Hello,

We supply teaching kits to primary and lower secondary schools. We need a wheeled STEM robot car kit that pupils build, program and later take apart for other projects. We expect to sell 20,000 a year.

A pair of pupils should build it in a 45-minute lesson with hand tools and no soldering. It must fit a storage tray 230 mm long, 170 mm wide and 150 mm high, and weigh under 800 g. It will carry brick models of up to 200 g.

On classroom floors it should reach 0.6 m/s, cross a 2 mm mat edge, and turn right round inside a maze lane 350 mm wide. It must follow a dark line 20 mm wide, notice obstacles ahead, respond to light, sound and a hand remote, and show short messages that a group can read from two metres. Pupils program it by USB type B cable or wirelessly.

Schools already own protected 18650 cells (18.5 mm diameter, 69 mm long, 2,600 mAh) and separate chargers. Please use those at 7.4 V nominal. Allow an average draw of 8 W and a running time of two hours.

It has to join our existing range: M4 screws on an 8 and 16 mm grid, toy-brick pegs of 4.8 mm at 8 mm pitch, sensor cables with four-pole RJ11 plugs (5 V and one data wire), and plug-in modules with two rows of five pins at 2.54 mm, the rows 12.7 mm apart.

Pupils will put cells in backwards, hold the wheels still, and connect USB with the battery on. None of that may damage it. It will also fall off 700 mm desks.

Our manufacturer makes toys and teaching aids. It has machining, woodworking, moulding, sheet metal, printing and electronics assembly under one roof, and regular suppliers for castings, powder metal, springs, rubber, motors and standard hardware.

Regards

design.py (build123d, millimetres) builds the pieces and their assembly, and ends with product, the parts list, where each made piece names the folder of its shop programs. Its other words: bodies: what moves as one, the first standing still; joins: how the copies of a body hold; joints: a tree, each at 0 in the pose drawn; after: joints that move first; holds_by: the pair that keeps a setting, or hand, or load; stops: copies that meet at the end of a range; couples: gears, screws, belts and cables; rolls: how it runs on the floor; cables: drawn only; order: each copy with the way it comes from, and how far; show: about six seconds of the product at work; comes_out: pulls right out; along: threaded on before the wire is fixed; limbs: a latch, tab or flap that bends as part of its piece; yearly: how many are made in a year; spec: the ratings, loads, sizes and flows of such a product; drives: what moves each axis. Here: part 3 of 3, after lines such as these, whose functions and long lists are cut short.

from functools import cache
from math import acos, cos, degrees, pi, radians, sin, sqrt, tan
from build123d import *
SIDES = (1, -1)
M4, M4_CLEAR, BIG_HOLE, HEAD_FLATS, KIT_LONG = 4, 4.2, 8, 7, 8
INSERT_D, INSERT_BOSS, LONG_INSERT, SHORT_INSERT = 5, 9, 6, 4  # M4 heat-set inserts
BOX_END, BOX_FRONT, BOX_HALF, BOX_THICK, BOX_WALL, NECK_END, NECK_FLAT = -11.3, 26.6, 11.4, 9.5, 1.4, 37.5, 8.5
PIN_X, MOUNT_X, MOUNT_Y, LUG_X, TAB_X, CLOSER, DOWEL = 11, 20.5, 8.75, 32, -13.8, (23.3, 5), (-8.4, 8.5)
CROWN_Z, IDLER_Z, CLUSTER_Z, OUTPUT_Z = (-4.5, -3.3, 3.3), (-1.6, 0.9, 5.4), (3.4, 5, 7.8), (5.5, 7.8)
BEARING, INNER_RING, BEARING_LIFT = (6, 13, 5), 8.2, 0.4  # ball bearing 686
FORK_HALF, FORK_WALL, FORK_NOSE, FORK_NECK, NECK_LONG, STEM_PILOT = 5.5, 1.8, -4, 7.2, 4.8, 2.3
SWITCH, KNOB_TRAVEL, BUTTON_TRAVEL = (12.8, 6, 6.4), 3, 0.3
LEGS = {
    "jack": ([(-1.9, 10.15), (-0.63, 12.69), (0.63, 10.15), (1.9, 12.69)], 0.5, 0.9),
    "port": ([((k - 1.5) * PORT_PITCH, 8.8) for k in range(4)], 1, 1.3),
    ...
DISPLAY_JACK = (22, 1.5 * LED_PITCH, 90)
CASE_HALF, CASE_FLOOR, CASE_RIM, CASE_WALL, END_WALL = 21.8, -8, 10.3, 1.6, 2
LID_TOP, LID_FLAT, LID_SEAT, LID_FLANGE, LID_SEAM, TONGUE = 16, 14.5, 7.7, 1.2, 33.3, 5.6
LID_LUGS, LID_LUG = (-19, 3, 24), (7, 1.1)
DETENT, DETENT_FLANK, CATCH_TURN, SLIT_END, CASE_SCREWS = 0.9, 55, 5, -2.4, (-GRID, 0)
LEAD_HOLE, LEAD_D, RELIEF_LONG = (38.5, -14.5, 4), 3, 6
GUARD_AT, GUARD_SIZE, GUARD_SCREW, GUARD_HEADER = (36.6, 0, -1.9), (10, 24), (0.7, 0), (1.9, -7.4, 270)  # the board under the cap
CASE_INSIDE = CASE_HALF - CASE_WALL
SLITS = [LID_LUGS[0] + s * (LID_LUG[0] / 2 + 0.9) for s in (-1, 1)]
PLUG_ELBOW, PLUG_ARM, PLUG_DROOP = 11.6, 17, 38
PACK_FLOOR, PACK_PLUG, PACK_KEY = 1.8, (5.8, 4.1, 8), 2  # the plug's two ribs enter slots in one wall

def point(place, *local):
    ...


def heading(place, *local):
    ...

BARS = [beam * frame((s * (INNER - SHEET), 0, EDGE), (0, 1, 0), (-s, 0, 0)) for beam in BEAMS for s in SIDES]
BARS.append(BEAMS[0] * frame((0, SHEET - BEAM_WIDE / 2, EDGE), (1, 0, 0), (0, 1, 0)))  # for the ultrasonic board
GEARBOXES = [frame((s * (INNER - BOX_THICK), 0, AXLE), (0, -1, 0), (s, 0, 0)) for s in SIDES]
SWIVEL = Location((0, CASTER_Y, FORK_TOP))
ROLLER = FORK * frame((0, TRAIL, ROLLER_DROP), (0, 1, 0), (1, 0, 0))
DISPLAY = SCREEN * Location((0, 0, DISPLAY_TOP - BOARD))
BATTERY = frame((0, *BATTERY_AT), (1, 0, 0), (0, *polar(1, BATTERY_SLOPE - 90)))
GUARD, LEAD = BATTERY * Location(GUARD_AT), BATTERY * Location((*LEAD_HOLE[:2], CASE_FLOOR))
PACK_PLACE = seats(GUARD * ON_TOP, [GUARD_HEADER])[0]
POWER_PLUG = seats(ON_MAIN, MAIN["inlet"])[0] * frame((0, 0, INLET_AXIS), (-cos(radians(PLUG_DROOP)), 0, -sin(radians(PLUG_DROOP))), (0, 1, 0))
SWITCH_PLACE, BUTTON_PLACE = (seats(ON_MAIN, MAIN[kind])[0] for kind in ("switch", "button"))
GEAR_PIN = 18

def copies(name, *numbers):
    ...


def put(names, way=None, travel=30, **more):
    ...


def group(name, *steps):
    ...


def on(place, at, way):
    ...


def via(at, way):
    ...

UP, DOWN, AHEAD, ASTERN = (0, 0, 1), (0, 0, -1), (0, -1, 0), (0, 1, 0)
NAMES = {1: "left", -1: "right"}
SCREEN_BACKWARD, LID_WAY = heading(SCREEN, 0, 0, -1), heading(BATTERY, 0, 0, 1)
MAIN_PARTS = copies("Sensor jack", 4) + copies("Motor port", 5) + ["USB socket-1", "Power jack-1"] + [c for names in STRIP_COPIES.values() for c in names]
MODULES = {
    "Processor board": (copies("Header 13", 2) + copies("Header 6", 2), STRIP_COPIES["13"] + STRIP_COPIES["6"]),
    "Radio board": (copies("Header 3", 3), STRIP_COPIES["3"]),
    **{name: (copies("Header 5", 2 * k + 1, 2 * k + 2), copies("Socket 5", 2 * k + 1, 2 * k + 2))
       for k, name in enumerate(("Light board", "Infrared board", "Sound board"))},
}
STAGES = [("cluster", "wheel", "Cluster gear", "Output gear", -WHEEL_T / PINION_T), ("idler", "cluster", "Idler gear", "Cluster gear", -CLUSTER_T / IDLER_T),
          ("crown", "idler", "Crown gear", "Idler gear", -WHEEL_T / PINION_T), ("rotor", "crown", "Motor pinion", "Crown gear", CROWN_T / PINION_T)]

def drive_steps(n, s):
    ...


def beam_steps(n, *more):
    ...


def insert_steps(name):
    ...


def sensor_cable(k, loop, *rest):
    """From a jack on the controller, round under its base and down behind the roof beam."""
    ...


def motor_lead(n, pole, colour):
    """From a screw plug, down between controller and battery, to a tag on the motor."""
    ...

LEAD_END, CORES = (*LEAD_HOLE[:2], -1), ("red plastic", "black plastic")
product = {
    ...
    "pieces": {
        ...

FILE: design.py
        "Caster screw": {"bought": f"ISO7380 M4x{KIT_LONG}"}, "Skirt nut": {"bought": "CLINCH M4"},
        **{name: {"bought": f"INSERT M4x{LONG_INSERT}"} for name in ("Battery insert", "Caster insert")},
        "Display insert": {"bought": f"INSERT M4x{SHORT_INSERT}"},
        "Swivel inner ring": {"bought": "BEARING 686"}, "Swivel outer ring": {"bought": "BEARING 686"},
        "Motor screw": {"bought": "ISO7045 M3x25"}, "Motor nut": {"bought": "ISO4032 M3"},
        **{name: {"bought": "TAPPING 2.2x6.5"} for name in ("Board screw", "Display screw")}, "Wheel screw": {"bought": "TAPPING 1.7x9.5"},
        **{name: {"bought": "TAPPING 2.2x13"} for name in ("Gearbox screw", "Cap screw")},
        "Swivel screw": {"bought": "TAPPING 2.9x9.5"}, "Swivel washer": {"bought": "ISO7089 M3"},
        "Gear pin": {"bought": f"ISO2338 2x{GEAR_PIN}"}, "Roller pin": {"bought": f"RIVET 2x{2 * FORK_HALF}"},
    },
    "bodies": {
        "chassis": ["Side plate-1", "Side plate-2"],
        **{f"{NAMES[s]} {body}": [f"{piece}-{n}" for piece in pieces] for n, s in enumerate(SIDES, 1) for body, pieces in (
            ("wheel", ("Output gear", "Wheel hub", "Tyre", "Wheel screw")), ("cluster", ("Cluster gear",)), ("idler", ("Idler gear",)),
            ("crown", ("Crown gear",)), ("rotor", ("Motor rotor", "Motor pinion")))},
        "fork": ["Caster fork-1", "Roller pin-1", "Swivel inner ring-1", "Swivel washer-1", "Swivel screw-1"], "roller": ["Caster roller-1"],
        "lid": ["Battery lid-1"], "knob": ["Switch knob-1"], "button": ["Button cap-1"],
    },
    "joins": [
        *[[f"Motor pinion-{n}", f"Motor rotor-{n}", "press"] for n in (1, 2)],
        # a light push fit; what keeps the pin is the blind hole at each of its ends
        *[[f"Gear pin-{n}", f"Gearbox back-{n}", "press"] for n in (1, 2)],
        # the tyre is stretched over the rim, and its lips keep it there
        *[[f"Tyre-{n}", f"Wheel hub-{n}", "press"] for n in (1, 2)],
        ["Motor strap-1", "Gearbox back-1", "snap"], ["Motor strap-2", "Gearbox front-2", "snap"],
        *[[f"Wheel hub-{n}", f"Output gear-{n}", "press"] for n in (1, 2)],
        *[[f"Skirt nut-{n}", f"Side plate-{n}", "press"] for n in (1, 2)], ["Swivel outer ring-1", "Caster base-1", "press"],
        # the inserts are pressed in hot
        *[[c, f"{holder}-1", "press"] for holder, count in (("Caster base", 2), ("Display cover", 4), ("Battery case", 4))
          for c in copies(f"{holder.split()[0]} insert", count)],
        ["Roller pin-1", "Caster fork-1", "stake"], ["Controller cover-1", "Controller base-1", "snap"], ["Strain relief-1", "Battery case-1", "snap"],
        # the peg only carries the bar until the screws clamp it
        *[[f"Nut bar-{k + 1}", f"Cross beam-{k // 2 % 4 + 1}", "press"] for k in range(len(BARS))],
        ["Link contact-1", "Battery case-1", "clamp"], ["Pull tab-1", "Battery case-1", "glue"],
        *[[c, "Protection board-1", "solder"] for c in copies("Cell contact", 2) + ["Pack header-1"]],
        *[[c, "Line board-1", "solder"] for c in copies("Reflex sensor", 2)],
        *[[c, "Main board-1", "solder"] for c in MAIN_PARTS + ["Power switch-1", "Button-1"]],
        *[[c, f"{board}-1", "solder"] for board, (pins, _) in MODULES.items() for c in pins],
        *[[c, "Ultrasonic board-1", "solder"] for c in copies("Transducer", 2)],
        *[[c, f"{board} board-1", "solder"] for c, board in zip(copies("Module jack", 3), ("Line", "Ultrasonic", "Display"))],
        *[[a, b, "snap"] for a, b in zip(copies("Sensor plug", 6), copies("Sensor jack", 3) + copies("Module jack", 3))],
        # sprung contacts grip these, and they pull off by hand
        *[[a, b, "press"] for pins, holes in MODULES.values() for a, b in zip(pins, holes)],
        *[[c, "Motor port-1", "press"] for c in copies("Motor plug", 2)], ["Power plug-1", "Power jack-1", "press"],
        ["Pack plug-1", "Pack header-1", "press"],
    ],
    "joints": [
        *[{"name": f"{NAMES[s]} {body}", "type": "hinge", "on": "chassis", "moves": f"{NAMES[s]} {body}", "at": point(box, x, 0, z), "axis": axis}
          for s, box in zip(SIDES, GEARBOXES) for body, x, z, axis in (
              ("wheel", 0, BOX_THICK, [1, 0, 0]), ("cluster", PIN_X, CLUSTER_Z[1], [1, 0, 0]), ("idler", 0, IDLER_Z[1], [1, 0, 0]),
              ("crown", PIN_X, 0, [1, 0, 0]), ("rotor", BOX_FRONT, 0, [0, -s, 0]))],
        {"name": "caster swivel", "type": "hinge", "on": "chassis", "moves": "fork", "at": point(SWIVEL, 0, 0, BEARING[2] / 2), "axis": [0, 0, 1]},
        {"name": "caster roll", "type": "hinge", "on": "fork", "moves": "roller", "at": point(ROLLER, 0, 0, 0), "axis": [1, 0, 0]},
        {"name": "battery lid", "type": "slide", "on": "chassis", "moves": "lid", "at": point(BATTERY, 0, 0, LID_SEAT),
         "axis": [-1, 0, 0], "range": [0, 85], "comes_out": True,
         "after": {"lid catch": CATCH_TURN}, "holds_by": ["Battery lid-1", "Battery case-1"]},
        {"name": "power switch", "type": "slide", "on": "chassis", "moves": "knob",
         "at": point(SWITCH_PLACE, 0, 2, 3.2), "axis": [1, 0, 0], "range": [0, KNOB_TRAVEL]},
        {"name": "button", "type": "slide", "on": "chassis", "moves": "button", "at": point(BUTTON_PLACE, 0, 0, 3),
         "axis": [0, 0, -1], "range": [0, BUTTON_TRAVEL], "holds_by": ["Button-1", "Button cap-1"]},  # its dome pushes it back
    ],
    "limbs": [{"name": "lid catch", "of": "Battery case-1", "box": [[SLITS[0], -CASE_HALF - 1, SLIT_END], [SLITS[1], 1.5 - CASE_INSIDE, CASE_RIM + 1]],
               "at": point(BATTERY, LID_LUGS[0], CASE_WALL / 2 - CASE_HALF, SLIT_END), "axis": [1, 0, 0], "range": [0, CATCH_TURN]}],
    "stops": [{"joint": "battery lid", "at": 0, "between": ["Battery lid-1", "Battery cap-1"]},
              *[{"joint": "power switch", "at": at, "between": ["Switch knob-1", "Power switch-1"]} for at in (0, KNOB_TRAVEL)],
              *[{"joint": "button", "at": at, "between": ["Button cap-1", "Button-1"]} for at in (0, BUTTON_TRAVEL)]],
    "couples": [{"follows": f"{NAMES[s]} {follows}", "drive": f"{NAMES[s]} {drive}", "ratio": ratio, "between": [f"{a}-{n}", f"{b}-{n}"]}
                for n, s in enumerate(SIDES, 1) for follows, drive, a, b, ratio in STAGES],
    # a TT gear motor stalls at about 0.08 N m on 6 V: 4.4 mN m through 48.6 to 1, less four stages' loss; the steady rating is an estimate
    "drives": [{"joint": f"{NAMES[s]} wheel", "by": [f"Motor-{n}", f"Motor rotor-{n}"], "rated": 0.03, "peak": 0.08, "speed": 1420, "brake": False}
               for n, s in enumerate(SIDES, 1)],
    "rolls": {"along": [0, -1, 0], "wheels": [["left wheel", "Tyre-1"], ["right wheel", "Tyre-2"], ["caster roll", "Caster roller-1"]]},
    # Supply rails
    #   VBAT 7.4 V (6 to 8.4), 3 A: two protected 18650 cells in series through the link contact, protection board with a 2.6 A resettable fuse,
    #     XH plug, battery lead, barrel jack, 3 A fuse, polarity MOSFET, slide switch. The switch is the only stop: it cuts the drives' only supply.
    #     The cells are lifted out by their tab and charged in a separate charger.
    #   +5V, 1.5 A: step-down converter on the main board, or USB through a 0.5 A resettable fuse, each behind a diode, so that USB feeds
    #     only the logic; processor, plug-in modules, buzzer, lamps and the four RJ11 jacks.
    #   +3V3, 30 mA: regulator on the radio board.
    # Loads
    #   right motor, 1.2 A stalled: DRV8231 U2 (3.7 A), port M1, first white and black pair. Left motor: DRV8231 U3, port M2, second pair.
    #     Each bridge chops at 1.2 A, also when it reverses, and a 0.5 A resettable fuse opens at a lasting stall.
    #     No brakes or encoders; the processor reads the pack's voltage, limits the duty to 6 V, and ramps it over 0.3 s to keep the nose down.
    #   line sensor: jack A, first black cable. Ultrasonic board: jack B, second cable. Display: jack C, third cable. Each takes 5 V and one data wire.
    #   light, infrared and sound modules: ports P1, P2 and P3, to the processor's inputs. Radio: its own sockets, to the serial port.
    "cables": [
        sensor_cable(0, (-10, -63.5, 109), via((3, -45, 45), (0, -0.7, -1))),
        sensor_cable(1, (1.5, -64, 109), via((15, -60, 52), (0.1, -1, -0.4)), via((23, -116, 41), AHEAD)),
        sensor_cable(2, (12, -62, 109), via((28, -44, 64), (0.5, -1, -0.3)), on(DISPLAY, (36, DISPLAY_JACK[1], -17), UP)),
        *[motor_lead(n, pole, colour) for n in (0, 1) for pole, colour in enumerate(("white plastic", "black plastic"))],
        {"d": LEAD_D, "finish": "black rubber", "through": [
            on(POWER_PLUG, (PLUG_ARM, 0, -PLUG_ELBOW), (1, 0, 0)), via((-17, 25.5, 100), (0.7, -0.7, -0.35)), via((-13.5, 15, 98.4), (0.1, -1, -0.1)),
            via((-4, -2, 88), (1, -0.6, -0.8)), via((27, -6, 64), (1, 0.1, -0.2)), on(LEAD, (0, 0, -RELIEF_LONG - 2), UP), on(BATTERY, LEAD_END, UP)]},
        *[{"d": 1.1, "finish": colour, "through": [
            on(BATTERY, LEAD_END, UP), on(BATTERY, (LEAD_HOLE[0] + at[0], LEAD_HOLE[1], 8), UP),
            on(BATTERY, (LEAD_HOLE[0] + at[0], (LEAD_HOLE[1] + GUARD_AT[1] + GUARD_HEADER[1] - at[0]) / 2, 12.6), (0, 1, 0)),
            on(PACK_PLACE, (*at, PACK_FLOOR + PACK_PLUG[2] - 1), DOWN)]}
          for at, colour in zip(LEGS["pack"][0], CORES)],
    ],
    "order": [
        *drive_steps(1, 1), *drive_steps(2, -1),
        group("fork", put("Caster fork-1"), put("Caster roller-1", DOWN, 15), put("Roller pin-1", (1, 0, 0), 12)),
        group("caster base", put("Caster base-1"), put(copies("Caster insert", 2), DOWN, 10),
              put(["Swivel outer ring-1", "Swivel inner ring-1"], DOWN, 10)),
        group("line sensor", put("Line board-1"), put(copies("Reflex sensor", 2), DOWN, 10), put("Module jack-1", UP), put("Sensor plug-4", ASTERN, 15)),
        group("bonnet", *beam_steps(1, 9)), group("roof", *beam_steps(2)), group("tail", *beam_steps(4)),
        group("chin", *beam_steps(3), put("@caster base", UP), put("@line sensor", DOWN), put(copies("Caster screw", 2), DOWN),
              put("@fork", DOWN), put("Swivel washer-1", UP, 15), put("Swivel screw-1", UP, 15)),
        group("ultrasonic sensor", put("Ultrasonic board-1"), put(copies("Transducer", 2), AHEAD),
              put("Module jack-2", ASTERN), put("Sensor plug-5", (1, 0, 0), 15)),
        group("display board", put("Display board-1"), put("Module jack-3", SCREEN_BACKWARD), put("Sensor plug-6", (1, 0, 0), 15)),
        group("display", put("Display cover-1"), *insert_steps("Display"),
              put("@display board", SCREEN_BACKWARD), put(copies("Display screw", 2), SCREEN_BACKWARD)),

        group("protection board", put("Protection board-1"), put(copies("Cell contact", 2), LID_WAY, 10), put("Pack header-1", LID_WAY, 10)),
        group("battery", put("Battery case-1"), *insert_steps("Battery"), put("Link contact-1", LID_WAY, 20), put("Pull tab-1", LID_WAY),
              put("Strain relief-1", heading(BATTERY, *DOWN), 15), put("@protection board", LID_WAY, 20), put("Pack plug-1", LID_WAY, 20),
              put("Battery cap-1", LID_WAY, 20), put("Cap screw-1", heading(BATTERY, *DOWN), 20),
              put(copies("Cell", 2), LID_WAY), put("Battery lid-1", (-1, 0, 0), 90)),
        group("main board", put("Main board-1"), *[put(c, UP, 15) for c in MAIN_PARTS],
              put(["Power switch-1", "Switch knob-1"], UP, 15), put(["Button-1", "Button cap-1"], UP, 15)),
        *[group(board, put(f"{board}-1"), put(pins, DOWN, 10)) for board, (pins, _) in MODULES.items()],
        put("@side 2"),
        *[step for k, name in enumerate(("bonnet", "roof", "chin", "tail", "display", "battery")) for step in (
            put(f"@{name}", (1, 0, 0), 110), put(copies("Frame screw", 13 + 2 * k, 14 + 2 * k), (-1, 0, 0), 15))],
        put("@side 1", (1, 0, 0), 40), put(copies("Frame screw", 12), (1, 0, 0), 15),
        put("@ultrasonic sensor", AHEAD), put(copies("Grille screw", 2), AHEAD, 15),
        put("Controller base-1", UP),
        *[put(f"Skirt screw-{n}", (s, 0, 0), 15) for n, s in enumerate(SIDES, 1)],
        put("@main board", UP), put(copies("Board screw", 4), UP), *[put(f"@{board}", UP, 20) for board in MODULES], put("Controller cover-1", UP, 35),
        put(copies("Sensor plug", 3), AHEAD, 20), *[put([f"Motor plug-{n}", *copies("Terminal screw", 2 * n - 1, 2 * n)], ASTERN, 15) for n in (1, 2)],
        put("Power plug-1", ASTERN, 20),
        *[step for n, s in enumerate(SIDES, 1) for step in (put(f"@wheel {n}", (s, 0, 0)), put(f"Wheel screw-{n}", (s, 0, 0)))],
    ],
    "show": [{"move": {"button": BUTTON_TRAVEL}, "seconds": 0.2}, {"move": {"button": 0}, "seconds": 0.2}, {"light": True, "seconds": 0.4},
             {"move": {"roll": 300}, "seconds": 2}, {"move": {"caster swivel": 180}, "seconds": 0.6},
             {"move": {"roll": 0}, "seconds": 2}, {"move": {"caster swivel": 360}, "seconds": 0.6}],
    "spec": {"grams": 700, "size": [150.5, 199, 134.5], "volts": 7.4, "watts": 8, "run_hours": 2},
}
